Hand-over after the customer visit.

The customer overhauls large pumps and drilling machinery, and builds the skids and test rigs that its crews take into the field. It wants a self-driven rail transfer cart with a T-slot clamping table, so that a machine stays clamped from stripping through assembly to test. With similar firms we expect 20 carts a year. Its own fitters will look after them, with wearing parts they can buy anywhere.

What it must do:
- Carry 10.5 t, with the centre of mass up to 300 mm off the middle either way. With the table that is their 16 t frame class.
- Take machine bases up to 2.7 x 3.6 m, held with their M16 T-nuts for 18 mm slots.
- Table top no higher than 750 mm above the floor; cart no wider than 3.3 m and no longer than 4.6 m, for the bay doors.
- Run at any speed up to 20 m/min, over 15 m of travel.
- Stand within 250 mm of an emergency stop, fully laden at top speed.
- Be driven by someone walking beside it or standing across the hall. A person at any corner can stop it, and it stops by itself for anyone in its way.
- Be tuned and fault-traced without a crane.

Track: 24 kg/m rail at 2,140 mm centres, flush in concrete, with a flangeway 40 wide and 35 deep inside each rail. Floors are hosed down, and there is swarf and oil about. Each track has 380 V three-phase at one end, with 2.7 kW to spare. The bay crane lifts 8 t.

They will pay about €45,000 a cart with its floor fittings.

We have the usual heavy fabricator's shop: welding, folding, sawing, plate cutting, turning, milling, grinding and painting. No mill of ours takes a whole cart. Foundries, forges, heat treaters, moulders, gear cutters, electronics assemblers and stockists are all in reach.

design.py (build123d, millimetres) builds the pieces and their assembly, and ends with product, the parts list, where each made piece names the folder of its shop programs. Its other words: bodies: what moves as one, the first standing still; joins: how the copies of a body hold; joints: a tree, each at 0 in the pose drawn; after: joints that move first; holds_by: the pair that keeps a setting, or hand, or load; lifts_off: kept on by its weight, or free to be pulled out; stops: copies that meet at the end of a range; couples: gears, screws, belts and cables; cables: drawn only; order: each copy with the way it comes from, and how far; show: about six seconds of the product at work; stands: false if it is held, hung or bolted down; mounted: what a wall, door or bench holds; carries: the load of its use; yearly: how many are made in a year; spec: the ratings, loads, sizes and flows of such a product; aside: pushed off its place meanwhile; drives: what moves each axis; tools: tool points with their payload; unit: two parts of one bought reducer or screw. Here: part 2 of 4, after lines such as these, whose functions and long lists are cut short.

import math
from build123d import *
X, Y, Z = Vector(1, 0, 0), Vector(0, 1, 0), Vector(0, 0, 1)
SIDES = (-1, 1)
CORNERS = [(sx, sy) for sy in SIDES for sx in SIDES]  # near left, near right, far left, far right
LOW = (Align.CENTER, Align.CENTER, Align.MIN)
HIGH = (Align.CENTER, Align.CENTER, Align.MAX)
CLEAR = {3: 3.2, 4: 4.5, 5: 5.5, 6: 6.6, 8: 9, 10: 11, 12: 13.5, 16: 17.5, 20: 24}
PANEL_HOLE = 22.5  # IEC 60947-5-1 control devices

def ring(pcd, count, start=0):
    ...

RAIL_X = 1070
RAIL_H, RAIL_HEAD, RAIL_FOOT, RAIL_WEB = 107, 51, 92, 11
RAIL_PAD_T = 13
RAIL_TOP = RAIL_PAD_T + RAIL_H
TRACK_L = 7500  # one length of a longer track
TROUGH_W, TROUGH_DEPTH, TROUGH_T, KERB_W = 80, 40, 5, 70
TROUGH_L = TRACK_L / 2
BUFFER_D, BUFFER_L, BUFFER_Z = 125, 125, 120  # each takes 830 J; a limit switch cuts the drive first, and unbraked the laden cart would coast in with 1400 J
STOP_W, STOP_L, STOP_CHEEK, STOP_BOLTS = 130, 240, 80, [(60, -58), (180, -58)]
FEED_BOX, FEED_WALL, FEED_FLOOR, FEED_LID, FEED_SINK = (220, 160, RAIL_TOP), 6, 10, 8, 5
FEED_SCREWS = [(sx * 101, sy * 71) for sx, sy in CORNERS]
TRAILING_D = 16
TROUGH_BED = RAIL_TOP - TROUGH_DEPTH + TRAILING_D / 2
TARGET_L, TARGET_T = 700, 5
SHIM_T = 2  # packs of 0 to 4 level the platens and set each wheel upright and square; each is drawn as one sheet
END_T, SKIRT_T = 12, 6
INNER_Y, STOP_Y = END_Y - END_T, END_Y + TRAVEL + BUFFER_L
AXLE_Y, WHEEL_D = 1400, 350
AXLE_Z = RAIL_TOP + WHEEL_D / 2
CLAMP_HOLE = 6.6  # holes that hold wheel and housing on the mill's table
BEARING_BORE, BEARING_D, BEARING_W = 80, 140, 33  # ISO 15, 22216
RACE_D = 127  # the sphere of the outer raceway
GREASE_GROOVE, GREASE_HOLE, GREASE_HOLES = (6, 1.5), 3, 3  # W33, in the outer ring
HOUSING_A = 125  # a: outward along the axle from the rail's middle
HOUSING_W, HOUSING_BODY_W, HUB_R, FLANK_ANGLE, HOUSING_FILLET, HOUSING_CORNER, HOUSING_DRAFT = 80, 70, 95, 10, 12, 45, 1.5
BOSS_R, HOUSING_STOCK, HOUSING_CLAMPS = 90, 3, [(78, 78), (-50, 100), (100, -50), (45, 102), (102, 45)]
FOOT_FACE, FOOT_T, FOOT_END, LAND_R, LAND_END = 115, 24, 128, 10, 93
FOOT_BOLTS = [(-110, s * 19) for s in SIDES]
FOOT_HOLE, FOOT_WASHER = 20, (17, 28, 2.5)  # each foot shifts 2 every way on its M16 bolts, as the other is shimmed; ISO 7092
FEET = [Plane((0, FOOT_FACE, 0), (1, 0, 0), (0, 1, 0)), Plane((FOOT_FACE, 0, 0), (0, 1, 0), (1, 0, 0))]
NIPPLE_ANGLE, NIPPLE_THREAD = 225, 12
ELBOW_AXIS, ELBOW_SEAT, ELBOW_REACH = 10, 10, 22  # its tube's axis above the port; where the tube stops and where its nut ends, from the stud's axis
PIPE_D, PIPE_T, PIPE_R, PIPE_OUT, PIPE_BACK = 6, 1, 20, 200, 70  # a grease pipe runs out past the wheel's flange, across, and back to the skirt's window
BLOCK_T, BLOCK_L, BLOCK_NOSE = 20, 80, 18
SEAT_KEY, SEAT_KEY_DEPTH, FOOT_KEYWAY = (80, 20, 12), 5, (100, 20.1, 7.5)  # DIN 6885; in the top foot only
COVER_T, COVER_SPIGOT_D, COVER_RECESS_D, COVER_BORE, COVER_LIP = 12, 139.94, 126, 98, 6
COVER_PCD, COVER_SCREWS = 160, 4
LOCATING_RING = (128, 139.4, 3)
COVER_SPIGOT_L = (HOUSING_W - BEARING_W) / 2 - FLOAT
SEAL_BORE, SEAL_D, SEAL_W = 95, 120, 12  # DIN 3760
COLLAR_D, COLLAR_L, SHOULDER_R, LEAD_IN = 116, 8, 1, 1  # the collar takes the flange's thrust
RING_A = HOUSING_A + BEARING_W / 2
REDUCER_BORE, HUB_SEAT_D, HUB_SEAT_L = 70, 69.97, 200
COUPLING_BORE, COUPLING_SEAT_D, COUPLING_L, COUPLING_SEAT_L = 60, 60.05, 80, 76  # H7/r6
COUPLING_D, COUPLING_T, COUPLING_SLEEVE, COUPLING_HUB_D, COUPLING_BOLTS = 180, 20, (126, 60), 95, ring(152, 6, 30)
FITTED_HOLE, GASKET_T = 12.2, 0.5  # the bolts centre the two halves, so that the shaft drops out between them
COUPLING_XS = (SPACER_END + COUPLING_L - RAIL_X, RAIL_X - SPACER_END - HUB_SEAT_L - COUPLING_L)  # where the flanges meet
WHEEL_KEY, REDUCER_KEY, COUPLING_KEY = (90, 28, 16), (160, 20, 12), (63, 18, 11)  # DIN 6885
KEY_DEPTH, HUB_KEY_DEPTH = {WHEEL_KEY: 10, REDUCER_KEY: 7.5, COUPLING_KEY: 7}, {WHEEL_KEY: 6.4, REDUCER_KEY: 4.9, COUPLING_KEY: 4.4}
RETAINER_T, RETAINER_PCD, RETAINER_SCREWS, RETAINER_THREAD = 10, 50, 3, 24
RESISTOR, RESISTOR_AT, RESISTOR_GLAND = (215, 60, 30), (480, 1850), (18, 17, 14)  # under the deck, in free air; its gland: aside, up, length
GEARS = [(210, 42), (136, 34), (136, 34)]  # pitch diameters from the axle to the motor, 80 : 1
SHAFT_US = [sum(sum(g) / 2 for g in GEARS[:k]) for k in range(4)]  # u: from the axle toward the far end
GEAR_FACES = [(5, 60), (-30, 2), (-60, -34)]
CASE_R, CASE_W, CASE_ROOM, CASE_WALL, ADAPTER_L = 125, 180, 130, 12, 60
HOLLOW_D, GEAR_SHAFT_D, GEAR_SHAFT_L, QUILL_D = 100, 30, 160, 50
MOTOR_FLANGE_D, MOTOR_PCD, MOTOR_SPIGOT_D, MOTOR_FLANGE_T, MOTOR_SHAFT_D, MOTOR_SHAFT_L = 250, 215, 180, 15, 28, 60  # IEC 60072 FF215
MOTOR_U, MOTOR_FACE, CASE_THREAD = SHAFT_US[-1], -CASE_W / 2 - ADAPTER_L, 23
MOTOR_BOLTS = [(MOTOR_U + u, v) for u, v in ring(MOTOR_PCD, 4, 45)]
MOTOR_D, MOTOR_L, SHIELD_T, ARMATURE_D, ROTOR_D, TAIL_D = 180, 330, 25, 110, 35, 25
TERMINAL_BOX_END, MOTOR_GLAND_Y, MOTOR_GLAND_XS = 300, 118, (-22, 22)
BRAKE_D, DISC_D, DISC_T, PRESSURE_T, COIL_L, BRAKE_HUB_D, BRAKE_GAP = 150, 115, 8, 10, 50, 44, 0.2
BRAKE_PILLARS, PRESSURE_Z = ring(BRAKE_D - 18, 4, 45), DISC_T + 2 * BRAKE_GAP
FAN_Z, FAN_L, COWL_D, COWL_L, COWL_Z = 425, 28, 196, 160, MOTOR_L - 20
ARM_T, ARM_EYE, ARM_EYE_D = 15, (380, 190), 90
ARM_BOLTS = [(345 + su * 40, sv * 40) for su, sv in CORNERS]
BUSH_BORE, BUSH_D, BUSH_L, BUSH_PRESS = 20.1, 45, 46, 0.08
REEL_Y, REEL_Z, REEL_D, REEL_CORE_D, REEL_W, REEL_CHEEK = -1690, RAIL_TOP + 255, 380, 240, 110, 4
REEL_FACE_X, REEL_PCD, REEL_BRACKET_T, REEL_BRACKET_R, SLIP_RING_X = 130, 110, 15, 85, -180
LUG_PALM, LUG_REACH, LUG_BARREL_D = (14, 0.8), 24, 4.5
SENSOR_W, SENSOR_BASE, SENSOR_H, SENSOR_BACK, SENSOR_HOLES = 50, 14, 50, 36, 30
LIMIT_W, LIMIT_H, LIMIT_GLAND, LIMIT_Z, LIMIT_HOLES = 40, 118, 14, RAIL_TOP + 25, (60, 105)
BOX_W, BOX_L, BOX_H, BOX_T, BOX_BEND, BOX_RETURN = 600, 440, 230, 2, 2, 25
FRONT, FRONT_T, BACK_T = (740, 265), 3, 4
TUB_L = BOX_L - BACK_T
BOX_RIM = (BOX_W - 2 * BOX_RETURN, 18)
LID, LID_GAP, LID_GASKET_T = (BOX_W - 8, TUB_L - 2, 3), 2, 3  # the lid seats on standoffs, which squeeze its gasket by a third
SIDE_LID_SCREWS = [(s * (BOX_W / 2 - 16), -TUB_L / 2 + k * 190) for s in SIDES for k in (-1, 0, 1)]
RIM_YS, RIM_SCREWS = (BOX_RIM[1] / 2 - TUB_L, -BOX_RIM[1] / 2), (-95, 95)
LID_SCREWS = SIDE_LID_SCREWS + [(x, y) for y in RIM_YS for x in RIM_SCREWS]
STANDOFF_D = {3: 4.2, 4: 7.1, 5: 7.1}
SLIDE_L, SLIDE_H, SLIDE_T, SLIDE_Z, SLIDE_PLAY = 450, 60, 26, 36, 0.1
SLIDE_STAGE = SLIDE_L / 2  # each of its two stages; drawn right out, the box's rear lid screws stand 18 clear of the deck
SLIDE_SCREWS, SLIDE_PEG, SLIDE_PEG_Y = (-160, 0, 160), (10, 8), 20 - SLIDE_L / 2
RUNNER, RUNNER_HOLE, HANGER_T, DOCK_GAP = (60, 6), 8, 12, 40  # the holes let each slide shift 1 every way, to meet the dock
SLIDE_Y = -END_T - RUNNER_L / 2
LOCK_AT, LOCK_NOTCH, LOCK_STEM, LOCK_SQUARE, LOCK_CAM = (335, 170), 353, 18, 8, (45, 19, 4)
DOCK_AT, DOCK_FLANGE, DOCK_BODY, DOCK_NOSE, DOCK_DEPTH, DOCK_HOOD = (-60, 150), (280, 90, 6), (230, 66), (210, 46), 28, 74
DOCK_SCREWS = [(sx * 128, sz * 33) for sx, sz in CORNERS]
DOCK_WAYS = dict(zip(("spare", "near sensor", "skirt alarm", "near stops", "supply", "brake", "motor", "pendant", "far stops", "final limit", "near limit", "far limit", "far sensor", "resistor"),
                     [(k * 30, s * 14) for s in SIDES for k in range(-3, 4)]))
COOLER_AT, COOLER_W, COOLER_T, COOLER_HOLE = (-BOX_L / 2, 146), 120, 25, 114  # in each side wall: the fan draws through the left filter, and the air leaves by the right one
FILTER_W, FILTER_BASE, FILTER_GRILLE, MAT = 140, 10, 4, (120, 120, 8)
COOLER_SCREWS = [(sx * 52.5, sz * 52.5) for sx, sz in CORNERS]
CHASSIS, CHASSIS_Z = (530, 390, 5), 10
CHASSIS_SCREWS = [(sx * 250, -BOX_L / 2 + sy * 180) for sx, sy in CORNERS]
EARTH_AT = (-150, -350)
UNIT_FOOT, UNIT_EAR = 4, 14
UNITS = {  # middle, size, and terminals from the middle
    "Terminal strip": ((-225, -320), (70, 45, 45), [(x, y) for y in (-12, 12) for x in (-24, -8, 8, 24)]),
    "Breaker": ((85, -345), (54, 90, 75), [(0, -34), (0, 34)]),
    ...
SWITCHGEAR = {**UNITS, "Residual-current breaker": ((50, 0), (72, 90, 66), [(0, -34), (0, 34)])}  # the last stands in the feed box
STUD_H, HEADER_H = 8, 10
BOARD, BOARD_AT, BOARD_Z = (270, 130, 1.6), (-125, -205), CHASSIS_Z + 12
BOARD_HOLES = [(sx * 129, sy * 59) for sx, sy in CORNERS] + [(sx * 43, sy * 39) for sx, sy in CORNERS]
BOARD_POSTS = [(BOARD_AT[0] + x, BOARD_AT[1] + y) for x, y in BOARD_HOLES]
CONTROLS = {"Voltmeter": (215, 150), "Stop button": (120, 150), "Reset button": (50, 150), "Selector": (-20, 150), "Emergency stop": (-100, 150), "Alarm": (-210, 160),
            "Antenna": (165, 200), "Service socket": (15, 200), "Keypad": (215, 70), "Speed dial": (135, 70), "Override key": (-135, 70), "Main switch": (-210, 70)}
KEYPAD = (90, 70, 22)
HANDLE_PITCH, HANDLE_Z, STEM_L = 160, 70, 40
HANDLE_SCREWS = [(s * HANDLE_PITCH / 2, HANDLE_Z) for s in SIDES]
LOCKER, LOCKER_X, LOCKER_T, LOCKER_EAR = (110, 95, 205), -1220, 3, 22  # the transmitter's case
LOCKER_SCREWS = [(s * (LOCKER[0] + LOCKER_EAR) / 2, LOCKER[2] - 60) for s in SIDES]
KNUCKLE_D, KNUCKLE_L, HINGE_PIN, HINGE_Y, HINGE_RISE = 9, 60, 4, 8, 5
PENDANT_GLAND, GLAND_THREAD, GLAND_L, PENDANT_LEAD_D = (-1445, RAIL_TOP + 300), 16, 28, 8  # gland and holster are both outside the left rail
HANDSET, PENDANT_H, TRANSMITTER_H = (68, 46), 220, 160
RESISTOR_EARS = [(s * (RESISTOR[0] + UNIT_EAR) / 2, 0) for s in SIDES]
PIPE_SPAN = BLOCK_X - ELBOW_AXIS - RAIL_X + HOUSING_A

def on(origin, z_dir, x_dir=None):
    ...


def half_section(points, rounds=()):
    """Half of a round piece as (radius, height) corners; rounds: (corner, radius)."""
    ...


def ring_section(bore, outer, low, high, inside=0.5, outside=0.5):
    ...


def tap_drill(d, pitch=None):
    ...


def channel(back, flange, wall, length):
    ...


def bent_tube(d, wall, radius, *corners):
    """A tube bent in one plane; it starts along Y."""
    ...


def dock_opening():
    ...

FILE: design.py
def coupling_half(back, corner):
    """back: its outline from the flange's back to the hub; that corner is rounded."""
    bore, flange = COUPLING_BORE / 2, COUPLING_D / 2
    with BuildPart() as half:
        revolve(half_section([(bore, 0), (flange, 0), (flange, COUPLING_T), *back, (COUPLING_HUB_D / 2, COUPLING_L), (bore + LEAD_IN, COUPLING_L), (bore, COUPLING_L - LEAD_IN)], [(back[corner], 5)]), Axis.Z)
        Box(bore + HUB_KEY_DEPTH[COUPLING_KEY], COUPLING_KEY[1], COUPLING_L, align=(Align.MIN, Align.CENTER, Align.MIN), mode=Mode.SUBTRACT)
        with Locations(*COUPLING_BOLTS):
            Hole(FITTED_HOLE / 2)
    return half.part


def make_coupling_half():
    # The crowned hub and the toothed sleeve that rocks and slides on it are one solid
    sleeve, length = COUPLING_SLEEVE[0] / 2, COUPLING_SLEEVE[1]
    return coupling_half([(sleeve, COUPLING_T), (sleeve, length), (COUPLING_HUB_D / 2, length)], 1)


def make_rigid_half():
    """The flexible half's own mate, faced and drilled square to its bore."""
    return coupling_half([(COUPLING_HUB_D / 2, COUPLING_T)], 0)


def make_coupling_gasket():
    """A closed disc, which shuts the teeth's grease in the flexible half."""
    with BuildPart() as gasket:
        Cylinder(COUPLING_D / 2, GASKET_T, align=LOW)
        with Locations(*COUPLING_BOLTS):
            Hole(CLEAR[12] / 2)
    return gasket.part


def make_retainer():
    with BuildPart() as plate:
        Cylinder(SEAL_BORE / 2, RETAINER_T, align=LOW)
        chamfer(plate.edges().filter_by(GeomType.CIRCLE), 1)
        with Locations(*ring(RETAINER_PCD, RETAINER_SCREWS)):
            Hole(CLEAR[10] / 2)
    return plate.part


def housing_sketch(stock):
    """The corner housing at its parting, with stock on both feet."""
    lean, face, back = math.radians(FLANK_ANGLE), FOOT_FACE + stock, FOOT_FACE - FOOT_T - stock
    touch = (HUB_R * math.sin(lean), -HUB_R * math.cos(lean))
    root = (back, touch[1] + (back - touch[0]) * math.tan(lean))
    foot = [touch, root, (back, -FOOT_END), (face, -FOOT_END), (face, FOOT_FACE - HOUSING_CORNER - stock)]
    with BuildSketch() as outline:
        with BuildLine():
            Polyline(*foot, *[p[::-1] for p in foot[::-1]])
            ThreePointArc(touch[::-1], (-HUB_R / math.sqrt(2),) * 2, touch)
        make_face()
        fillet([outline.vertices().sort_by_distance((*p, 0))[0] for p in (root, root[::-1])], HOUSING_FILLET)
    return outline.sketch


NIPPLE_AT = on((*ring(2 * HUB_R, 1, NIPPLE_ANGLE)[0], 0), (*ring(2, 1, NIPPLE_ANGLE)[0], 0))


def housing_casting(half_w):
    with BuildPart() as casting:
        extrude(housing_sketch(HOUSING_STOCK), amount=HOUSING_BODY_W / 2, both=True, taper=HOUSING_DRAFT)
        with BuildSketch():
            Circle(BOSS_R + 0.5)
        extrude(amount=half_w, both=True, taper=HOUSING_DRAFT)
        fillet(casting.edges().filter_by(GeomType.CIRCLE).filter_by(lambda e: e.is_closed and abs(e.center().Z) < HOUSING_BODY_W / 2 + 1), 2.5)
    return casting.part


def make_bearing_housing():
    with BuildPart() as housing:
        add(housing_casting(HOUSING_W / 2))
        for foot in FEET:
            split(bisect_by=foot, keep=Keep.BOTTOM)
        Hole(BEARING_D / 2)
        chamfer(housing.edges().filter_by(GeomType.CIRCLE).filter_by(lambda e: abs(e.radius - BEARING_D / 2) < 0.01), 1)
        with BuildSketch(FEET[0]):
            SlotOverall(*FOOT_KEYWAY[:2])
        extrude(amount=-FOOT_KEYWAY[2], mode=Mode.SUBTRACT)
        with Locations(*FEET), Locations(*FOOT_BOLTS):
            Hole(FOOT_HOLE / 2, FOOT_T + HOUSING_STOCK)
        with BuildSketch():  # lands for the bolts' heads
            land = FOOT_FACE - FOOT_T - LAND_R
            SlotCenterPoint((-FOOT_END, land), (-LAND_END, land), 2 * LAND_R)
            SlotCenterPoint((land, -FOOT_END), (land, -LAND_END), 2 * LAND_R)
        extrude(amount=HOUSING_W / 2, both=True, mode=Mode.SUBTRACT)
        with Locations(*HOUSING_CLAMPS):
            Hole(CLAMP_HOLE / 2)
        with Locations(*ring(COVER_PCD, COVER_SCREWS)):
            Hole(CLEAR[8] / 2)
        with Locations(NIPPLE_AT):
            Hole(10 / 2, NIPPLE_THREAD)
            Hole(tap_drill(10, 1) / 2, HUB_R / 3)
    return housing.part


def cover_section(inside):
    spigot, low = COVER_SPIGOT_D / 2, -COVER_SPIGOT_L
    return half_section([(COVER_RECESS_D / 2, low), (spigot - 1, low), (spigot, low + 1), (spigot, 0), (BOSS_R - 1, 0), (BOSS_R - 1, COVER_T - 2), (BOSS_R - 3, COVER_T), *inside])


def through_cover(hole):
    seal, bore = SEAL_D / 2, COVER_BORE / 2
    with BuildPart() as cover:
        revolve(cover_section([(seal + 1, COVER_T), (seal, COVER_T - 1), (seal, COVER_T - SEAL_W), (bore, COVER_T - SEAL_W), (bore, -COVER_LIP), (COVER_RECESS_D / 2, -COVER_LIP)]), Axis.Z)
        with Locations(*ring(COVER_PCD, COVER_SCREWS)):
            Hole(hole / 2)
    return cover.part


def make_seal_cover():
    """Next to the wheel, and tapped: its screws come through the housing from the open side, so the bearing goes on first, bare and warm."""
    return through_cover(8)


def make_drive_cover():
    return through_cover(CLEAR[8])


def make_blind_cover():
    with BuildPart() as cover:
        revolve(cover_section([(0, COVER_T), (0, 0), (COVER_RECESS_D / 2, 0)]), Axis.Z)
        with Locations(*ring(COVER_PCD, COVER_SCREWS)):
            Hole(CLEAR[8] / 2)
    return cover.part


def make_bearing_outer():
    """The housing's grease port opens on its groove, and holes lead from there to between the rows of rollers."""
    width, depth = GREASE_GROOVE
    with BuildPart() as outer:
        revolve(ring_section(RACE_D - 10, BEARING_D, -BEARING_W / 2, BEARING_W / 2, 0.5, 1.5), Axis.Z)
        Sphere(RACE_D / 2, mode=Mode.SUBTRACT)
        revolve(ring_section(BEARING_D - 2 * depth, BEARING_D + 2 * depth, -width / 2, width / 2), Axis.Z, mode=Mode.SUBTRACT)
        with PolarLocations(BEARING_D / 2, GREASE_HOLES, NIPPLE_ANGLE), Locations(Plane.YZ):
            Hole(GREASE_HOLE / 2, BEARING_D - RACE_D)
    return outer.part


def make_bearing_inner():
    # The inner ring and its two rows of rollers are one solid
    with BuildPart() as inner:
        Sphere(RACE_D / 2 - 0.03)
        Box(BEARING_D, BEARING_D, BEARING_W - 4, mode=Mode.INTERSECT)
        revolve(ring_section(RACE_D - 16, BEARING_D, -1.5, 1.5), Axis.Z, mode=Mode.SUBTRACT)
        Hole(BEARING_BORE / 2 + 2)
        revolve(ring_section(BEARING_BORE, SEAL_BORE, -BEARING_W / 2, BEARING_W / 2, 1.5), Axis.Z)
    return inner.part


def make_locating_ring():
    with BuildPart() as locating:
        Cylinder(LOCATING_RING[1] / 2, LOCATING_RING[2], align=LOW)
        Hole(LOCATING_RING[0] / 2)
    return locating.part


def make_shaft_seal():
    """Fitted with its lip outward, so that it keeps dirt out and lets spent grease pass; it goes onto its track over a fitting cone."""
    lip, case = SEAL_BORE / 2, SEAL_D / 2
    with BuildPart() as seal:
        revolve(half_section([(case, 0), (case, SEAL_W), (lip + 1.5, SEAL_W), (lip + 1.5, 6), (lip, 3), (lip + 2, 1), (lip + 4, 1), (lip + 4, SEAL_W - 3), (case - 2.5, SEAL_W - 3), (case - 2.5, 0)]), Axis.Z)
    return seal.part


def make_grease_nipple():
    with BuildPart() as nipple:
        revolve(half_section([(0, -7), (5, -7), (5, 0), (3, 0), (3, 7), (2.4, 8), (3.25, 10), (2.4, 12), (0, 12)]), Axis.Z)
        with BuildSketch():
            RegularPolygon(11 / 2, 6, major_radius=False)
        extrude(amount=4)
    return nipple.part


def make_grease_elbow():
    """Its body swivels on the stud, and a cutting ring under its nut grips the tube."""
    with BuildPart() as elbow:
        revolve(half_section([(0, -7), (5, -7), (5, 0), (6, 0), (6, ELBOW_AXIS + 6), (0, ELBOW_AXIS + 6)], [((6, ELBOW_AXIS + 6), 3)]), Axis.Z)
        with BuildSketch():
            RegularPolygon(13 / 2, 6, major_radius=False)
        extrude(amount=3.5)
        with Locations(on(Z * ELBOW_AXIS, X)):
            Cylinder(5, ELBOW_REACH, align=LOW)
        with BuildSketch(Plane.YZ.offset(ELBOW_REACH)):
            with Locations((0, ELBOW_AXIS)):
                RegularPolygon(12 / 2, 6, major_radius=False)
        extrude(amount=-10)
        with Locations(on((ELBOW_REACH, 0, ELBOW_AXIS), X)):
            CounterBoreHole(3 / 2, PIPE_D / 2, ELBOW_REACH - ELBOW_SEAT, ELBOW_REACH)
        with Locations((0, 0, ELBOW_AXIS + 2)):
            Cylinder(4 / 2, ELBOW_AXIS + 9, align=HIGH, mode=Mode.SUBTRACT)
    return elbow.part


def make_grease_pipe():
    return bent_tube(PIPE_D, PIPE_T, PIPE_R, (0, ELBOW_SEAT), (0, PIPE_OUT), (PIPE_SPAN, PIPE_OUT), (PIPE_SPAN, PIPE_BACK + ELBOW_SEAT))


def make_grease_block():
    """Welded to the skirt beside its window, it holds an inboard bearing's nipple behind the skirt's face."""
    with BuildPart() as block:
        with BuildSketch() as outline:
            with Locations((0, -BLOCK_NOSE)):
                Rectangle(BLOCK_T, BLOCK_L, align=(Align.MIN, Align.MIN))
            with Locations((0, BLOCK_L - BLOCK_NOSE)):
                Rectangle(2 * BLOCK_T, BLOCK_T, align=(Align.MIN, Align.MAX))
            fillet(outline.vertices().filter_by_position(Axis.X, -1, BLOCK_T + 1), 3)
        extrude(amount=BLOCK_T)
        with Locations(on(Z * BLOCK_T / 2, X)):
            Hole(10 / 2)
    return block.part


def parallel_key(size):
    with BuildPart() as key:
        with BuildSketch():
            SlotOverall(*size[:2])
        extrude(amount=size[2])
    return key.part


# ---------------------------------------------------------------- drive

def make_torque_arm():
    (u0, v0), (u1, v1), edge = ARM_BOLTS[0], ARM_BOLTS[-1], 22
    eye_u, eye_v = ARM_EYE
    with BuildPart() as arm:
        with BuildSketch() as side:
            Polygon((u0 - edge, v0 - edge), (u1 + edge, v0 - edge), (eye_u + ARM_EYE_D / 2, eye_v + ARM_EYE_D / 2), (eye_u - ARM_EYE_D / 2, eye_v + ARM_EYE_D / 2), (u0 - edge, v1 + edge / 2), align=None)
            fillet(side.vertices().group_by(Axis.Y)[-1], ARM_EYE_D / 2 - 5)
            fillet(side.vertices().filter_by_position(Axis.Y, v0 - 2 * edge, v1 + edge), edge)
        extrude(amount=ARM_T)
        with Locations(*ARM_BOLTS):
            Hole(CLEAR[16] / 2)
        with Locations(ARM_EYE):
            Hole(BUSH_D / 2)
        chamfer(arm.edges().filter_by(GeomType.CIRCLE).filter_by(lambda e: abs(e.radius - BUSH_D / 2) < 0.01).sort_by(Axis.Z)[-1], 1)
    return arm.part


def make_torque_bush():
    with BuildPart() as bush:
        Cylinder((BUSH_D + BUSH_PRESS) / 2, BUSH_L - 12)
        Cylinder(BUSH_BORE / 2 + 6, BUSH_L)
        Hole(BUSH_BORE / 2)
    return bush.part


def make_reducer_case():
    with BuildPart() as case:
        with BuildSketch():
            with Locations((MOTOR_U / 2, 0)):
                SlotCenterToCenter(MOTOR_U, 2 * CASE_R)
        extrude(amount=CASE_W / 2, both=True)
        fillet(case.edges().filter_by(Plane.XY), 6)
        Cylinder(HOLLOW_D / 2 + 28, CASE_W + 14)
        with Locations(*[(u, 0) for u in SHAFT_US[1:3]]):
            Cylinder(GEAR_SHAFT_D, CASE_W + 8)
        with Locations((MOTOR_U, 0, MOTOR_FACE)):
            Cylinder(MOTOR_FLANGE_D / 2, 30, align=LOW)
            Cylinder(MOTOR_SPIGOT_D / 2 - 10, ADAPTER_L, align=LOW)
        with BuildSketch(Plane.XZ.offset(-CASE_R)):  # filler and breather
            with Locations((SHAFT_US[1], 0), (SHAFT_US[2], 0)):
                RegularPolygon(15, 6)
        extrude(amount=-14)
        with BuildSketch():
            with Locations((MOTOR_U / 2, 0)):
                SlotCenterToCenter(MOTOR_U, 2 * (CASE_R - CASE_WALL))
        extrude(amount=CASE_ROOM / 2, both=True, mode=Mode.SUBTRACT)
        Hole(HOLLOW_D / 2 + 0.03)
        with Locations(*[(u, 0) for u in SHAFT_US[1:]]):
            Cylinder(GEAR_SHAFT_D / 2 + 0.03, GEAR_SHAFT_L + 0.2, mode=Mode.SUBTRACT)
        with Locations((MOTOR_U, 0, MOTOR_FACE)):
            Cylinder(MOTOR_SPIGOT_D / 2 + 0.02, 5, align=LOW, mode=Mode.SUBTRACT)
            Cylinder(QUILL_D / 2 + 0.03, -MOTOR_FACE - CASE_ROOM / 2, align=LOW, mode=Mode.SUBTRACT)
        with Locations(*[(u, v, MOTOR_FACE) for u, v in MOTOR_BOLTS]):
            Cylinder(12 / 2, CASE_THREAD, align=LOW, mode=Mode.SUBTRACT)
        with Locations(*[(u, v, CASE_W / 2) for u, v in ARM_BOLTS]):
            Cylinder(16 / 2, CASE_THREAD, align=HIGH, mode=Mode.SUBTRACT)
    return case.part


def gear_blank(stage, pinion):
    # The reducer's wheels and pinions are helical; each is a blank just under its pitch circle
    low, high = GEAR_FACES[stage]
    return half_section([(0, low), (GEARS[stage][pinion] / 2 - 0.4, low), (GEARS[stage][pinion] / 2 - 0.4, high), (0, high)])


def make_reducer_output():
    with BuildPart() as output:
        Cylinder(HOLLOW_D / 2, HUB_SEAT_L - 0.4)
        revolve(gear_blank(0, False), Axis.Z)
        with Locations(*[(0, 0, s * (CASE_ROOM / 2 - 2.1)) for s in SIDES]):
            Cylinder(HOLLOW_D / 2 + 1.5, 4)
        Hole(REDUCER_BORE / 2)
        chamfer(output.edges().filter_by(GeomType.CIRCLE).filter_by(lambda e: abs(e.radius - REDUCER_BORE / 2) < 0.01), LEAD_IN)
        Box(REDUCER_BORE / 2 + HUB_KEY_DEPTH[REDUCER_KEY], REDUCER_KEY[1], HUB_SEAT_L, align=(Align.MIN, Align.CENTER, Align.CENTER), mode=Mode.SUBTRACT)
    return output.part


def countershaft(stage):
    with BuildPart() as shaft:
        Cylinder(GEAR_SHAFT_D / 2, GEAR_SHAFT_L)
        revolve(gear_blank(stage, True), Axis.Z)
        revolve(gear_blank(stage + 1, False), Axis.Z)
    return shaft.part


def make_reducer_slow_shaft():
    return countershaft(0)


def make_reducer_fast_shaft():
    return countershaft(1)


def make_reducer_input():
    mouth, shoulder = MOTOR_FACE + 6, -CASE_ROOM / 2
    with BuildPart() as quill:
        revolve(half_section([(0, mouth), (QUILL_D / 2, mouth), (QUILL_D / 2, shoulder + 0.1), (QUILL_D / 2 + 4, shoulder + 0.1), (QUILL_D / 2 + 4, shoulder + 4),
                              (GEAR_SHAFT_D / 2, shoulder + 4), (GEAR_SHAFT_D / 2, GEAR_SHAFT_L / 2), (0, GEAR_SHAFT_L / 2)]), Axis.Z)
        revolve(gear_blank(2, True), Axis.Z)
        with Locations((0, 0, mouth)):
            Cylinder(MOTOR_SHAFT_D / 2, MOTOR_SHAFT_L, align=LOW, mode=Mode.SUBTRACT)
            Box(8, MOTOR_SHAFT_D / 2 + 3.3, MOTOR_SHAFT_L, align=(Align.CENTER, Align.MIN, Align.MIN), mode=Mode.SUBTRACT)
    return quill.part


def make_motor_stator():
    flange, body = MOTOR_FLANGE_D / 2, MOTOR_D / 2
    with BuildPart() as stator:
        revolve(half_section([(0, -4), (MOTOR_SPIGOT_D / 2, -4), (MOTOR_SPIGOT_D / 2, 0), (flange, 0), (flange, MOTOR_FLANGE_T), (body, MOTOR_FLANGE_T), (body, MOTOR_L), (0, MOTOR_L)]), Axis.Z)
        with BuildSketch(Plane.XY.offset(50)):  # cooling fins, with lanes over the flange bolts
            with PolarLocations(0, 4), PolarLocations(body + 5, 5, -26, 65):
                Rectangle(18, 4)
        extrude(amount=TERMINAL_BOX_END - 50)
        with Locations((0, body + 20, TERMINAL_BOX_END - 12)):
            Box(110, 70, 110, align=HIGH)
        with Locations(*[(x, MOTOR_GLAND_Y, TERMINAL_BOX_END) for x in MOTOR_GLAND_XS]):
            Cylinder(12, 14, align=HIGH)
        with Locations((0, 0, SHIELD_T)):
            Cylinder(ARMATURE_D / 2 + 1, MOTOR_L - 2 * SHIELD_T, align=LOW, mode=Mode.SUBTRACT)
        Hole(ROTOR_D / 2 + 0.03)
        with Locations(*ring(MOTOR_PCD, 4, 45)):
            Hole(14.5 / 2, MOTOR_FLANGE_T)
    return stator.part


def make_motor_rotor():
    shaft, journal, collar, core, tail = MOTOR_SHAFT_D / 2, ROTOR_D / 2, ROTOR_D / 2 + 5, ARMATURE_D / 2, TAIL_D / 2
    front, rear = SHIELD_T + 0.1, MOTOR_L - SHIELD_T - 0.1
    with BuildPart() as rotor:
        revolve(half_section([(0, -MOTOR_SHAFT_L), (shaft, -MOTOR_SHAFT_L), (shaft, 0), (journal, 0), (journal, front), (collar, front), (collar, 80), (core, 95), (core, 235), (collar, 250),
                              (collar, rear), (journal, rear), (journal, MOTOR_L), (tail, MOTOR_L), (tail, FAN_Z + FAN_L), (0, FAN_Z + FAN_L)]), Axis.Z)
        with Locations((0, 0, 5 - MOTOR_SHAFT_L)):  # key 8 x 7
            Box(8, shaft + 3, 45, align=(Align.CENTER, Align.MIN, Align.MIN))
    return rotor.part


def brake_teeth():
    with BuildSketch() as teeth:
        Circle(BRAKE_HUB_D / 2 - 3)
        with PolarLocations(BRAKE_HUB_D / 2 - 3, 14):
            Rectangle(6, 4)
    return teeth.sketch


def make_brake_hub():
    with BuildPart() as hub:
        extrude(brake_teeth(), amount=2 * DISC_T)
        Hole(TAIL_D / 2)
    return hub.part


def make_brake_disc():
    with BuildPart() as disc:
        Cylinder(DISC_D / 2, DISC_T, align=LOW)
        extrude(brake_teeth(), amount=DISC_T, mode=Mode.SUBTRACT)
    return disc.part


def make_brake_plate():
    with BuildPart() as plate:
        Cylinder(BRAKE_D / 2, PRESSURE_T, align=LOW)
        Hole(BRAKE_HUB_D / 2 + 6)
        with Locations(*BRAKE_PILLARS):
            Hole(5)
    return plate.part


def make_brake_coil():
    """The magnet body on four pillars, with its hand release."""
    low = PRESSURE_Z + PRESSURE_T
    with BuildPart() as coil:
        revolve(ring_section(BRAKE_HUB_D, BRAKE_D, low, low + COIL_L, 1, 3), Axis.Z)
        with Locations(*BRAKE_PILLARS):
            Cylinder(5, low + COIL_L + 5, align=LOW)
        with Locations(on((5 - BRAKE_D / 2, 0, low + COIL_L / 2), (-1, 0, 0))):
            Cylinder(5, 90, align=LOW)
            with Locations((0, 0, 95)):
                Sphere(12)
    return coil.part


def make_motor_fan():
    with BuildPart() as fan:
        revolve(half_section([(TAIL_D / 2, 0), (BRAKE_D / 2 + 5, 0), (BRAKE_D / 2 + 5, 3), (TAIL_D, 3), (TAIL_D, FAN_L), (TAIL_D / 2, FAN_L)]), Axis.Z)
        with BuildSketch():
            with PolarLocations(TAIL_D - 3, 9):
                Rectangle(BRAKE_D / 2 - TAIL_D + 6, 2.5, align=(Align.MIN, Align.CENTER))
        extrude(amount=FAN_L - 2)
    return fan.part


def make_fan_cowl():
    """Air comes in through its grille, and leaves between its four feet along the motor's fins."""
    with BuildPart() as cowl:
        Cylinder(COWL_D / 2, COWL_L, align=LOW)
        fillet(cowl.edges().sort_by(Axis.Z)[-1], 6)
        Cylinder(COWL_D / 2 - 2, COWL_L - 5, align=LOW, mode=Mode.SUBTRACT)
        with BuildSketch():
            with PolarLocations(0, 4, 45):
                Rectangle(COWL_D / 2 - 1.5, 16, align=(Align.MIN, Align.CENTER))
            Circle(MOTOR_D / 2, mode=Mode.SUBTRACT)
        extrude(amount=MOTOR_L - COWL_Z)
        with BuildSketch(Plane.XY.offset(COWL_L)):
            with PolarLocations(50, 20):
                SlotOverall(52, 6)
        extrude(amount=-6, mode=Mode.SUBTRACT)
        with Locations((-COWL_D / 2, 0, MOTOR_L - COWL_Z + PRESSURE_Z + PRESSURE_T + COIL_L / 2)):
            Box(20, 14, 30, mode=Mode.SUBTRACT)
    return cowl.part


# ---------------------------------------------------------------- reel and sensors

def make_cable_lug():
    width, thickness = LUG_PALM
    with BuildPart() as lug:
        Cylinder(width / 2, thickness, align=LOW)
        Box(LUG_REACH - 2, LUG_BARREL_D + 1, thickness, align=(Align.MIN, Align.CENTER, Align.MIN))
        with Locations(on((LUG_REACH, 0, LUG_BARREL_D / 2 + thickness / 4), X)):
            Cylinder(LUG_BARREL_D / 2, LUG_REACH / 2, align=HIGH)
        Hole(8.4 / 2)
    return lug.part


def make_reel_spindle():
    """The fixed spindle with its flange at one end and the slip-ring housing at the other."""
    cheek = REEL_W / 2 + 0.2
    with BuildPart() as spindle:
        revolve(half_section([(0, SLIP_RING_X), (60, SLIP_RING_X), (65, SLIP_RING_X + 5), (65, -cheek - 10), (30, -cheek - 10), (30, -cheek), (20, -cheek), (20, cheek + 45), (30, cheek + 45),
                              (30, REEL_FACE_X - 20), (70, REEL_FACE_X - 20), (70, REEL_FACE_X), (0, REEL_FACE_X)]), Axis.Z)
        with Locations(*[(x, y, REEL_FACE_X) for x, y in ring(REEL_PCD, 4, 45)]):
            Hole(12 / 2, 20)
    return spindle.part


def make_reel_drum():
    """The drum, with the spring's can on one cheek; it holds 20 m of cable."""
    rim, core, half = REEL_D / 2, REEL_CORE_D / 2, REEL_W / 2
    with BuildPart() as drum:
        revolve(half_section([(20.05, -half), (rim, -half), (rim, REEL_CHEEK - half), (core, REEL_CHEEK - half), (core, half - REEL_CHEEK), (rim, half - REEL_CHEEK), (rim, half),
                              (core + 10, half), (core + 10, half + 45), (20.05, half + 45)], [((core + 10, half + 45), 8)]), Axis.Z)
    return drum.part


def make_obstacle_sensor():
    with BuildPart() as sensor:
        with BuildSketch():
            RectangleRounded(SENSOR_W, SENSOR_W, 6)
        extrude(amount=SENSOR_BASE)
        Cylinder(SENSOR_W / 2 - 2, SENSOR_H, align=LOW)
        fillet(sensor.edges().sort_by(Axis.Z)[-1], 6)
        with Locations(*[(s * SENSOR_HOLES / 2, 0) for s in SIDES]):
            Hole(4 / 2, 10)
    return sensor.part


def make_limit_switch():
    """Its head looks down at the floor, and opens the circuit over a steel target."""
    with BuildPart() as switch:
        with Locations((0, LIMIT_W / 2)):
            Box(LIMIT_W, LIMIT_W, LIMIT_H, align=LOW)
            chamfer(switch.edges().group_by(Axis.Z)[0], 2)
            Cylinder(10, LIMIT_H + LIMIT_GLAND, align=LOW)
        with Locations(*[on(Z * z, Y) for z in LIMIT_HOLES]):
            Hole(CLEAR[5] / 2)
    return switch.part


# ---------------------------------------------------------------- electrical box: from the middle of its front lower edge

def tub_section():
    t, r = BOX_T, BOX_BEND
    with BuildSketch() as section:
        with Locations((0, BOX_H / 2)):
            RectangleRounded(BOX_W, BOX_H, r + t)
            RectangleRounded(BOX_W - 2 * t, BOX_H - 2 * t, r, mode=Mode.SUBTRACT)
        with Locations((0, BOX_H)):
            Rectangle(BOX_W - 2 * BOX_RETURN, 4 * t, mode=Mode.SUBTRACT)
    return section.sketch


def make_box_tub():
    with BuildPart() as tub:
        extrude(Plane.XZ * tub_section(), amount=TUB_L, dir=(0, -1, 0))
        with BuildSketch(Plane.YZ):
            with Locations(COOLER_AT):
                Circle(COOLER_HOLE / 2)
                with Locations(*COOLER_SCREWS):
                    Circle(CLEAR[4] / 2)
            with Locations(*[(SLIDE_Y + y, SLIDE_Z) for y in SLIDE_SCREWS]):
                Circle(CLEAR[6] / 2)
        extrude(amount=BOX_W, both=True, mode=Mode.SUBTRACT)
        with Locations(*CHASSIS_SCREWS):
            Hole(STANDOFF_D[5] / 2, BOX_T)
        with Locations(*[(x, y, BOX_H) for x, y in SIDE_LID_SCREWS]):
            Hole(STANDOFF_D[4] / 2, BOX_T)
    return tub.part


def make_box_rim():
    """With the tub's returns, the two rims make a closed seat for the lid's gasket."""
    with BuildPart() as rim:
        Box(*BOX_RIM, BOX_T, align=LOW)
        with Locations(*[(x, 0) for x in RIM_SCREWS]):
            Hole(STANDOFF_D[4] / 2)
    return rim.part

def make_box_back():
    with BuildPart() as back:
        with BuildSketch():
            RectangleRounded(BOX_W, BOX_H, BOX_BEND + BOX_T, align=(Align.CENTER, Align.MIN))
        extrude(amount=BACK_T)
        extrude(dock_opening(), amount=BACK_T, mode=Mode.SUBTRACT)
        with Locations(DOCK_AT), Locations(*DOCK_SCREWS):
            Hole(5 / 2)
    return back.part


def make_box_front():
    with BuildPart() as front:
        with BuildSketch():
            with Locations((0, BOX_H / 2)):
                RectangleRounded(*FRONT, 8)
        extrude(amount=FRONT_T)
        with Locations(*CONTROLS.values(), LOCK_AT):
            Hole(PANEL_HOLE / 2)
        with Locations(*HANDLE_SCREWS):
            Hole(CLEAR[6] / 2)
    return front.part


def lid_sketch(hole):
    with BuildSketch() as outline:
        with Locations((0, -TUB_L / 2)):
            RectangleRounded(*LID[:2], 4)
        with Locations(*LID_SCREWS):
            Circle(hole / 2, mode=Mode.SUBTRACT)
    return outline.sketch


def make_box_lid():
    with BuildPart() as lid:
        extrude(lid_sketch(CLEAR[5]), amount=LID[2])
    return lid.part


def make_lid_gasket():
    """Closed-cell foam, drawn at its free thickness."""
    with BuildPart() as gasket:
        with BuildSketch():
            add(lid_sketch(STANDOFF_D[4] + 0.9))
            with Locations((0, -TUB_L / 2)):
                RectangleRounded(BOX_RIM[0] + 2, TUB_L - 2 * BOX_RIM[1] + 2, 4, mode=Mode.SUBTRACT)
        extrude(amount=LID_GASKET_T)
    return gasket.part


def slide_core(stage, grow=0):
    """The outline of the inner (0) or middle (1) member of a slide: x from the box's wall."""
    with BuildSketch(Plane.XZ) as section:
        for x0, x1, height in (((0, 10, 22), (10, 14, 32)), ((0, 5, 40), (5, 18, 48)))[stage]:
            with Locations(((x0 + x1) / 2, 0)):
                Rectangle(x1 - x0 + 2 * grow, height + 2 * grow)
    return section.sketch


def slide_pegs(stage, groove=False):
    """The pegs on that member that end its travel, or their grooves in the next; shut, the box's front meets the end plate 3 before they do."""
    length, height = SLIDE_PEG
    x, heights = ((14, [0]), (18, [-14, 14]))[stage]
    with BuildPart() as pegs:
        with Locations(*[(x, SLIDE_PEG_Y - length / 2 - 3 * groove, z) for z in heights]):
            Box(3 + groove, length + (SLIDE_STAGE + 3) * groove, height + groove, align=(Align.MIN, Align.MIN, Align.CENTER))
    return pegs.part


def make_slide_inner():
    # The slides' ball cages and their detent are left out
    with BuildPart() as member:
        extrude(slide_core(0), amount=SLIDE_L / 2, both=True)
        add(slide_pegs(0))
        with Locations(*[on(Y * y, -X) for y in SLIDE_SCREWS]):
            Hole(6 / 2, 12)
    return member.part


def make_slide_middle():
    with BuildPart() as member:
        extrude(slide_core(1), amount=SLIDE_L / 2, both=True)
        split(bisect_by=Plane.YZ.offset(3))
        extrude(slide_core(0, SLIDE_PLAY), amount=SLIDE_L / 2, both=True, mode=Mode.SUBTRACT)
        add(slide_pegs(0, groove=True), mode=Mode.SUBTRACT)
        add(slide_pegs(1))
    return member.part


def make_slide_outer():
    with BuildPart() as member:
        with Locations((SLIDE_T, 0)):
            Box(SLIDE_T - 2, SLIDE_L, SLIDE_H, align=(Align.MAX, Align.CENTER, Align.CENTER))
        extrude(slide_core(1, SLIDE_PLAY), amount=SLIDE_L / 2, both=True, mode=Mode.SUBTRACT)
        add(slide_pegs(1, groove=True), mode=Mode.SUBTRACT)
        with Locations(*[on((SLIDE_T, y, 0), X) for y in SLIDE_SCREWS]):
            Hole(6 / 2, SLIDE_T / 2)
    return member.part


def make_box_lock():
    with BuildPart() as lock:
        revolve(half_section([(6, -LOCK_STEM), (11, -LOCK_STEM), (11, 0), (14, 0), (14, 3), (12, 5), (8, 5), (8, -6), (6, -6)]), Axis.Z)
    return lock.part


def make_lock_spindle():
    """Turned by a square key."""
    with BuildPart() as spindle:
        revolve(half_section([(0, -LOCK_STEM - 0.1), (5.95, -LOCK_STEM - 0.1), (5.95, -6), (7.9, -6), (7.9, -3), (0, -3)]), Axis.Z)
        with Locations((0, 0, 4)):
            Box(LOCK_SQUARE, LOCK_SQUARE, 4 + LOCK_STEM + 0.1 + LOCK_CAM[2], align=HIGH)
        with Locations(on(Z * (-LOCK_STEM - 0.1 - LOCK_CAM[2]), -Z)):
            Hole(5 / 2, 10)
    return spindle.part


def make_lock_cam():
    """Its cranked tip rides up behind the end plate, and draws the box home."""
    reach, width, thickness = LOCK_CAM
    crank = LOCK_STEM - FRONT_T - END_T
    with BuildPart() as cam:
        with BuildSketch():
            with Locations(((width / 2 - reach) / 2, 0)):
                RectangleRounded(reach + width / 2, width, 4)
            Rectangle(LOCK_SQUARE, LOCK_SQUARE, mode=Mode.SUBTRACT)
        extrude(amount=-thickness)
        with BuildSketch(Plane.YZ.offset(4 - reach)):
            Trapezoid(width, crank, 30, align=(Align.CENTER, Align.MIN))
        extrude(amount=16)
    return cam.part


def dock_flange(height):
    with BuildPart() as flange:
        with BuildSketch():
            RectangleRounded(*DOCK_FLANGE[:2], 6)
            with Locations(*DOCK_SCREWS):
                Circle(CLEAR[5] / 2, mode=Mode.SUBTRACT)
        extrude(amount=height)
    return flange.part


def make_dock_plug():
    # The contacts of each cable are drawn as one pin
    with BuildPart() as plug:
        add(dock_flange(DOCK_FLANGE[2]))
        with BuildSketch():
            RectangleRounded(*DOCK_BODY, 5)
        extrude(amount=-DOCK_DEPTH)
        Box(*DOCK_NOSE, DOCK_GAP - 10, align=LOW)
        chamfer(plug.edges().group_by(Axis.Z)[-1], 4)
        with Locations(*DOCK_WAYS.values()):
            Cylinder(5 / 2, DOCK_GAP + 8, align=LOW)
    return plug.part


def make_dock_socket():
    """Its touch-proof insert floats 2 each way and follows the plug's nose; the hood has a clamping gland for each cable."""
    with BuildPart() as socket:
        add(dock_flange(-DOCK_FLANGE[2]))
        with BuildSketch(Plane.XY.offset(-26)):
            RectangleRounded(*DOCK_BODY, 5)
        extrude(amount=DOCK_HOOD + 14)
        with Locations((0, 0, -DOCK_FLANGE[2])):
            Box(DOCK_NOSE[0] + 4, DOCK_NOSE[1] + 4, DOCK_GAP, align=HIGH, mode=Mode.SUBTRACT)
        with Locations(*DOCK_WAYS.values()):
            Cylinder(11, DOCK_HOOD, align=LOW)
            Cylinder(5 / 2, 24, mode=Mode.SUBTRACT)
    return socket.part


def make_box_fan():
    # Frame, guard and hub; the impeller is left out
    with BuildPart() as fan:
        with BuildSketch():
            RectangleRounded(COOLER_W, COOLER_W, 6)
            Circle(COOLER_W / 2 - 3, mode=Mode.SUBTRACT)
            Circle(22)
            with PolarLocations(0, 16):
                Rectangle(COOLER_W / 2 - 2, 2, align=(Align.MIN, Align.CENTER))
            with Locations(*COOLER_SCREWS):
                Circle(CLEAR[4] / 2, mode=Mode.SUBTRACT)
        extrude(amount=COOLER_T)
    return fan.part


def make_filter_frame():
    """Its mat slides in from above, behind a grille; the screws from inside the box go into its brass inserts."""
    front = FILTER_BASE + MAT[2]
    with BuildPart() as frame:
        with BuildSketch():
            RectangleRounded(FILTER_W, FILTER_W, 8)
        extrude(amount=front + FILTER_GRILLE)
        Cylinder(COOLER_HOLE / 2, FILTER_BASE, align=LOW, mode=Mode.SUBTRACT)
        with Locations(*COOLER_SCREWS):
            Cylinder(4 / 2, FILTER_BASE, align=LOW, mode=Mode.SUBTRACT)
        with Locations((0, -MAT[1] / 2, FILTER_BASE)):
            Box(MAT[0], FILTER_W, MAT[2], align=(Align.CENTER, Align.MIN, Align.MIN), mode=Mode.SUBTRACT)
        with BuildSketch(Plane.XY.offset(front)):
            with GridLocations(0, 11, 1, 10):
                SlotOverall(MAT[0] - 10, 8)
        extrude(amount=FILTER_GRILLE, mode=Mode.SUBTRACT)
    return frame.part


def make_filter_mat():
    with BuildPart() as mat:
        Box(*MAT, align=LOW)
    return mat.part


def unit_ears(name):
    (_, _), (_, length, _), _ = SWITCHGEAR[name]
    return [(0, s * (length + UNIT_EAR) / 2) for s in SIDES]


def unit_screws(*names):
    return [(SWITCHGEAR[name][0][0] + x, SWITCHGEAR[name][0][1] + y) for name in names for x, y in unit_ears(name)]


UNIT_SCREWS, RCD_SCREWS = unit_screws(*UNITS), unit_screws("Residual-current breaker")


def make_chassis_plate():
    with BuildPart() as plate:
        with BuildSketch():
            with Locations((0, -BOX_L / 2)):
                RectangleRounded(*CHASSIS[:2], 5)
        extrude(amount=CHASSIS[2])
        with Locations(*CHASSIS_SCREWS):
            Hole(CLEAR[5] / 2)
        with Locations(*UNIT_SCREWS, EARTH_AT):
            Hole(5 / 2)
        with Locations(*BOARD_POSTS):
            Hole(STANDOFF_D[3] / 2)
    return plate.part


def make_relay_board():
    with BuildPart() as board:
        Box(*BOARD, align=LOW)
        with Locations(*BOARD_HOLES):
            Hole(CLEAR[3] / 2)
    return board.part


def switchgear(name):
    """A bought unit: foot, case and terminals."""
    _, (w, length, h), terminals = SWITCHGEAR[name]
    with BuildPart() as unit:
        Box(w, length + 2 * UNIT_EAR, UNIT_FOOT, align=LOW)
        with Locations(*unit_ears(name)):
            Hole(CLEAR[5] / 2)
        Box(w, length, h, align=LOW)
        chamfer(unit.edges().group_by(Axis.Z)[-1], 3)
        if name == "Inverter":  # the channels of its sink, which its own fan blows through
            with Locations((0, 0, 2 * UNIT_FOOT + 5)), GridLocations(w / 13, 0, 12, 1):
                Box(7, length, 35, align=LOW, mode=Mode.SUBTRACT)
        if name in ("Breaker", "Residual-current breaker"):
            with Locations((0, 0, h)):
                Box(24, 12, 18, align=LOW)
        with Locations(*[(x, y, h) for x, y in terminals]):
            Cylinder(5, STUD_H, align=LOW)
    return unit.part


def make_braking_resistor():
    """Its finned case lies on the deck's underside; one lead takes the resistor's ends, its earth and its thermal contact."""
    (length, w, h), (aside, up, reach) = RESISTOR, RESISTOR_GLAND
    with BuildPart() as resistor:
        Box(length + 2 * UNIT_EAR, w, UNIT_FOOT, align=LOW)
        with Locations(*RESISTOR_EARS):
            Hole(CLEAR[5] / 2)
        Box(length, w, h, align=LOW)
        with Locations(Z * h), GridLocations(0, w / 8, 1, 7):
            Box(length, 4, 4, align=HIGH, mode=Mode.SUBTRACT)
        with Locations(on((-length / 2, aside, up), -X)):
            Cylinder(7, reach, align=LOW)
    return resistor.part


def panel_device(head, rounds=()):
    """A 22 mm panel device: its head above the panel, and its threaded stem with the terminals below."""
    with BuildPart() as device:
        revolve(half_section([(0, -STEM_L), (10, -STEM_L), (10, -18), (11, -18), (11, 0), *head, (0, head[-1][1])], rounds), Axis.Z)
    return device.part


def make_emergency_stop():
    return panel_device([(15, 0), (15, 12), (9, 12), (9, 20), (20, 20), (20, 33)], [((20, 33), 9)])


def make_push_button():
    return panel_device([(15, 0), (15, 10), (11.5, 10), (11.5, 14)], [((11.5, 14), 2)])


def make_alarm():
    return panel_device([(38, 0), (38, 12), (34, 12), (32, 40)], [((32, 40), 20)])


def make_voltmeter():
    return panel_device([(30, 0), (30, 18), (26, 18), (26, 15)], [((30, 18), 2)])


def make_antenna():
    return panel_device([(20, 0), (20, 10), (7, 14), (5, 70)], [((5, 70), 4)])


def make_main_switch():
    """A knob on a square plate, with a hole for a padlock."""
    with BuildPart() as switch:
        add(panel_device([(26, 0), (26, 18)], [((26, 18), 3)]))
        Box(64, 64, 6, align=LOW)
        Box(10, 50, 36, align=LOW)
        with Locations(on((0, 16, 27), X)):
            Hole(4)
    return switch.part


def make_selector():
    with BuildPart() as selector:
        add(make_push_button())
        Box(6, 22, 28, align=LOW)
    return selector.part


def make_override_key():
    with BuildPart() as switch:
        add(make_push_button())
        with Locations(Z * 14):
            Hole(1.5, 10)
    return switch.part


def make_service_socket():
    """With its cap on."""
    return panel_device([(14, 0), (14, 4), (11, 4), (11, 8), (13, 8), (13, 20)], [((13, 20), 2)])


def make_keypad():
    """The inverter's display and keys, with its data port."""
    w, h, t = KEYPAD
    with BuildPart() as keypad:
        add(panel_device([(15, 0), (15, 1)]))
        with BuildSketch():
            RectangleRounded(w, h, 5)
        extrude(amount=t)
        with Locations((0, h / 5, t)):
            Box(w - 20, h / 3, 1, align=HIGH, mode=Mode.SUBTRACT)
        with Locations((0, -h / 4, t)), GridLocations(20, 14, 4, 2):
            Box(14, 9, 1.5, align=LOW)
    return keypad.part


def make_panel_nut():
    with BuildPart() as nut:
        with BuildSketch():
            RegularPolygon(27 / 2, 8, major_radius=False)
            Circle(11, mode=Mode.SUBTRACT)
        extrude(amount=7)
    return nut.part


def make_pendant_gland():
    thread, cable = GLAND_THREAD, PENDANT_LEAD_D
    with BuildPart() as gland:
        revolve(half_section([(cable / 2, -8), (thread / 2, -8), (thread / 2, 0), (thread / 2 + 1.5, 0), (thread / 2 + 1.5, GLAND_L), (cable / 2, GLAND_L)], [((thread / 2 + 1.5, GLAND_L), 5)]), Axis.Z)
        with BuildSketch(Plane.XY, Plane.XY.offset(10)):
            RegularPolygon(thread / 2 + 2, 6, major_radius=False)
            Circle(cable / 2, mode=Mode.SUBTRACT)
        extrude(amount=6)
    return gland.part


def make_handle():
    half = HANDLE_PITCH / 2
    with BuildPart() as handle:
        with BuildLine(Plane.XZ) as path:
            FilletPolyline((-half, 0), (-half, 40), (half, 40), (half, 0), radius=15)
        with BuildSketch():
            with Locations((-half, 0)):
                Circle(6)
        sweep(path=path.line)
        with Locations(*[(s * half, 0) for s in SIDES]):
            Hole(6 / 2, 12)
    return handle.part


def handset(height, keys):
    """Hold-to-run keys, under a latching mushroom that opens the stop chain."""
    with BuildPart() as case:
        Box(*HANDSET, height, align=LOW)
        fillet(case.edges(), 6)
        with BuildSketch(Plane.XZ.offset(-HANDSET[1] / 2)):
            with Locations((0, height - 14 * keys / 2 - 56)), GridLocations(30, 26, 2, keys // 2):
                Circle(10)
        extrude(amount=-4)
        with Locations(on((0, HANDSET[1] / 2, height - 28), Y)):
            Cylinder(9, 14, align=LOW)
            with Locations((0, 0, 14)):
                Cone(20, 16, 12, align=LOW)
        with Locations((0, 0, height)):
            Cone(9, 6, 30, align=LOW)
    return case.part


def make_pendant():
    return handset(PENDANT_H, 6)


def make_transmitter():
    return handset(TRANSMITTER_H, 4)


HINGE_AT = Vector(0, HINGE_Y, LOCKER[2] + HINGE_RISE)
LID_REACH, LID_BACK = LOCKER[1] + LOCKER_T - HINGE_Y, HINGE_RISE - LOCKER_T  # the lid's upper front edge, from the hinge
LID_OPEN = round(math.degrees(math.acos(-HINGE_Y / math.hypot(LID_REACH, LID_BACK)) + math.atan2(LID_BACK, LID_REACH)), 1)  # it then leans on the end plate


def make_transmitter_case():
    """It hides the transmitter's mushroom, which is out of the stop chain while the pendant is chosen."""
    (w, depth, h), t, back = LOCKER, LOCKER_T, (Align.CENTER, Align.MIN, Align.MIN)
    with BuildPart() as case:
        Box(w, depth, h, align=back)
        fillet(case.edges().filter_by(Axis.Z).group_by(Axis.Y)[-1], t)
        with Locations((0, t, t)):
            Box(w - 2 * t, depth - 2 * t, h, align=back, mode=Mode.SUBTRACT)
        with Locations(Z * (h - t)):
            Box(w, 2 * HINGE_Y, t, align=back)
        with BuildSketch(Plane.XZ):
            with Locations((0, LOCKER_SCREWS[0][1])):
                RectangleRounded(w + 2 * LOCKER_EAR, 2 * LOCKER_EAR, 5)
            with Locations(*LOCKER_SCREWS):
                Circle(CLEAR[8] / 2, mode=Mode.SUBTRACT)
        extrude(amount=-t)
        with Locations(on(HINGE_AT, X, Y)):
            Cylinder(HINGE_PIN / 2, w - 20)
            with Locations(*[Z * s * (KNUCKLE_L / 2 + 0.2 + 15 / 2) for s in SIDES]):
                Cylinder(KNUCKLE_D / 2, 15)
                Box(KNUCKLE_D, HINGE_RISE, 15, align=(Align.CENTER, Align.MAX, Align.CENTER))
    return case.part


def make_case_lid():
    (w, depth, h), t = LOCKER, LOCKER_T
    with BuildPart() as lid:
        with Locations((0, depth + t, h + t)):
            Box(w, depth + t - 2 * HINGE_Y + 2, t, align=(Align.CENTER, Align.MAX, Align.MAX))
            Box(w - 4 * t, t - 0.5, 5 * t, align=(Align.CENTER, Align.MAX, Align.MAX))
        with Locations((0, HINGE_Y, h + t)):
            Box(KNUCKLE_L, HINGE_Y, t - 0.5, align=(Align.CENTER, Align.MIN, Align.MAX))
        with Locations(on(HINGE_AT, X)):
            Cylinder(KNUCKLE_D / 2, KNUCKLE_L)
            Hole(HINGE_PIN / 2 + 0.1)
    return lid.part


# ---------------------------------------------------------------- track

def make_rail():
    head, foot, web = RAIL_HEAD / 2, RAIL_FOOT / 2, RAIL_WEB / 2
    half = [(foot, -RAIL_H), (foot, 8 - RAIL_H), (web, 17 - RAIL_H), (web, -32), (head, -26), (head, 0)]
    with BuildPart() as rail:
        with BuildSketch(Plane.XZ) as section:
            Polygon(*half, *[(-x, z) for x, z in half[::-1]], align=None)
            fillet(section.vertices().group_by(Axis.Y)[-1], 10)
            fillet(section.vertices().filter_by_position(Axis.X, -web - 0.1, web + 0.1), 6)
        extrude(amount=TRACK_L / 2, both=True)
        with Locations(*[on((0, s * (STOP_Y + y), z), X) for s in SIDES for y, z in STOP_BOLTS]):
            Hole(CLEAR[16] / 2, RAIL_WEB)
    return rail.part


def make_rail_pad():
    """It beds the rail on the floor; its lips clip over the rail's foot."""
    with BuildPart() as pad:
        Box(RAIL_FOOT + 20, TRACK_L, RAIL_PAD_T + 18, align=LOW)
        with Locations((0, 0, RAIL_PAD_T)):
            Box(RAIL_FOOT - 20, TRACK_L, RAIL_H, align=LOW, mode=Mode.SUBTRACT)
        with Locations((0, 0, RAIL_TOP)):
            add(make_rail(), mode=Mode.SUBTRACT)
    return pad.part


def make_trough_kerb():
    """A side of the cable trough; its upper flange is the edge strip in the floor."""
    return channel(RAIL_TOP, KERB_W, TROUGH_T, TROUGH_L)


def make_trough_bed():
    with BuildPart() as bed:
        Box(TROUGH_W, TROUGH_L, TROUGH_T, align=HIGH)
    return bed.part


def make_limit_target():
    """A length of square tube, set flush in the floor."""
    with BuildPart() as target:
        with BuildSketch():
            RectangleRounded(RAIL_TOP, RAIL_TOP, 2 * TARGET_T)
            RectangleRounded(RAIL_TOP - 2 * TARGET_T, RAIL_TOP - 2 * TARGET_T, TARGET_T, mode=Mode.SUBTRACT)
        extrude(amount=TARGET_L / 2, both=True)
    return target.part


def make_track_stop():
    """Its cheeks are bolted through the rail's web."""
    with BuildPart() as stop:
        with BuildSketch(Plane.YZ):
            Polygon((0, -STOP_CHEEK), (STOP_L, -STOP_CHEEK), (STOP_L, 25), (50, BUFFER_Z + STOP_W / 2), (0, BUFFER_Z + STOP_W / 2), align=None)
            with Locations(*STOP_BOLTS):
                Circle(CLEAR[16] / 2, mode=Mode.SUBTRACT)
        extrude(amount=STOP_W / 2, both=True)
        add(make_rail(), mode=Mode.SUBTRACT)
        with Locations(on((0, 0, BUFFER_Z), (0, -1, 0))):
            Hole(12 / 2, 30)
    return stop.part


def make_track_buffer():
    with BuildPart() as buffer:
        revolve(half_section([(0, -24), (6, -24), (6, 0), (BUFFER_D / 2, 0), (BUFFER_D / 2 - 4, BUFFER_L), (0, BUFFER_L)], [((BUFFER_D / 2 - 4, BUFFER_L), 8)]), Axis.Z)
    return buffer.part


def make_feed_box():
    """A clamping gland in each long wall takes the building's cable and the reeled one."""
    w, depth, h = FEED_BOX
    with BuildPart() as box:
        with BuildSketch():
            RectangleRounded(w, depth, 8)
        extrude(amount=h - FEED_LID)
        with BuildSketch(Plane.XY.offset(FEED_FLOOR)):
            RectangleRounded(w - 2 * FEED_WALL, depth - 2 * FEED_WALL, 30)
        extrude(amount=h, mode=Mode.SUBTRACT)
        with Locations(on(Z * TROUGH_BED, Y)):
            Hole(TRAILING_D / 2)
        with Locations(*[(x, y, h - FEED_LID) for x, y in FEED_SCREWS], *[(x, y, FEED_FLOOR) for x, y in RCD_SCREWS]):
            Cylinder(5 / 2, FEED_FLOOR - 1, align=HIGH, mode=Mode.SUBTRACT)
    return box.part


def make_feed_lid():
    with BuildPart() as lid:
        with BuildSketch():
            RectangleRounded(*FEED_BOX[:2], 8)
        extrude(amount=FEED_LID)
        with Locations(*[(x, y, FEED_LID) for x, y in FEED_SCREWS]):
            CounterBoreHole(CLEAR[5] / 2, 10 / 2, FEED_SINK)
    return lid.part


# ---------------------------------------------------------------- standard parts

def cap_screw(d, length):
    head = {4: 7, 5: 8.5, 6: 10, 8: 13, 10: 16, 12: 18, 16: 24, 20: 30}[d]
    with BuildPart() as screw:
        Cylinder(head / 2, d, align=LOW)
        Cylinder(d / 2, length, align=HIGH)
        with BuildSketch(Plane.XY.offset(d)):
            RegularPolygon({4: 3, 5: 4, 6: 5, 8: 6, 10: 8, 12: 10, 16: 14, 20: 17}[d] / 2, 6, major_radius=False)
        extrude(amount=-d / 2, mode=Mode.SUBTRACT)
    return screw.part


def hex_bolt(d, length):
    flats, head = {10: (16, 6.4), 16: (24, 10), 20: (30, 12.5)}[d]
    with BuildPart() as bolt:
        with BuildSketch():
            RegularPolygon(flats / 2, 6, major_radius=False)
        extrude(amount=head)
        Cylinder(d / 2, length, align=HIGH)
    return bolt.part


def hex_nut(d):
    flats, height = {12: (18, 10.8), 16: (24, 14.8), 20: (30, 18)}[d]
    with BuildPart() as nut:
        with BuildSketch():
            RegularPolygon(flats / 2, 6, major_radius=False)
            Circle(d / 2, mode=Mode.SUBTRACT)
        extrude(amount=height)
    return nut.part


def round_head_screw(d, length):
    head, height = {3: (5.6, 2.4), 4: (8, 3.1), 5: (9.5, 2.75), 6: (10.5, 3.3), 8: (14, 4.4)}[d]
    with BuildPart() as screw:
        Cylinder(head / 2, height, align=LOW)
        fillet(screw.edges().sort_by(Axis.Z)[-1], 0.8 * height)
        Cylinder(d / 2, length, align=HIGH)
    return screw.part


def bushing(bore, outer, length):
    with BuildPart() as plain:
        Cylinder(outer / 2, length, align=LOW)
        Hole(bore / 2)
    return plain.part


# ---------------------------------------------------------------- places


def across(y, x=0, z=0):
    """A plate that stands across the cart, its thickness from y toward the near end."""
    return on((x, y, z), -Y, X)


def along(x, y=0, z=0):
    """A plate that stands along the cart, its thickness from x to the right."""
    return on((x, y, z), X, Y)


def station(sx, sy, a=0, way=1):
    """On the axle at a wheel, a outward from the rail; z points outward, or inward with way = -1."""
    return on((sx * (RAIL_X + a), sy * AXLE_Y, AXLE_Z), X * sx * way, Y * sx * way)


def key_in(shaft, z, d, key):
    return shaft * on((d / 2 - KEY_DEPTH[key], 0, z), X, Z) * parallel_key(key)


BEARINGS = [(sx, sy, s) for sx, sy in CORNERS for s in SIDES]  # inboard, then outboard of each wheel
CLOSED = [h for h, (_, sy, s) in enumerate(BEARINGS) if sy < 0 or s > 0]  # where an axle ends in its housing
HOUSINGS = [on((sx * (RAIL_X + s * HOUSING_A), sy * AXLE_Y, AXLE_Z), X * -sy, Y * -sy) for sx, sy, s in BEARINGS]
SOLES = [housing * foot.location for housing in HOUSINGS for foot in FEET]
SEATS = [sole * Pos(0, 0, SHIM_T) for sole in SOLES]
SEAL_COVERS = [station(sx, sy, s * (HOUSING_A - HOUSING_W / 2), -s) for sx, sy, s in BEARINGS]
OPEN_SIDES = [station(sx, sy, s * (HOUSING_A + HOUSING_W / 2), s) for sx, sy, s in BEARINGS]
DRIVE_COVERS = [place for h, place in enumerate(OPEN_SIDES) if h not in CLOSED]
RETAINERS = [station(sx, sy) * on(Z * s * RING_A, Z * s, X) for h, (sx, sy, s) in enumerate(BEARINGS) if h in CLOSED]
FLOATING = along(sum(COUPLING_XS) / 2, AXLE_Y, AXLE_Z)
HALVES = [on((x, AXLE_Y, AXLE_Z), X * s, Y * s) for s, x in zip(SIDES, COUPLING_XS)]
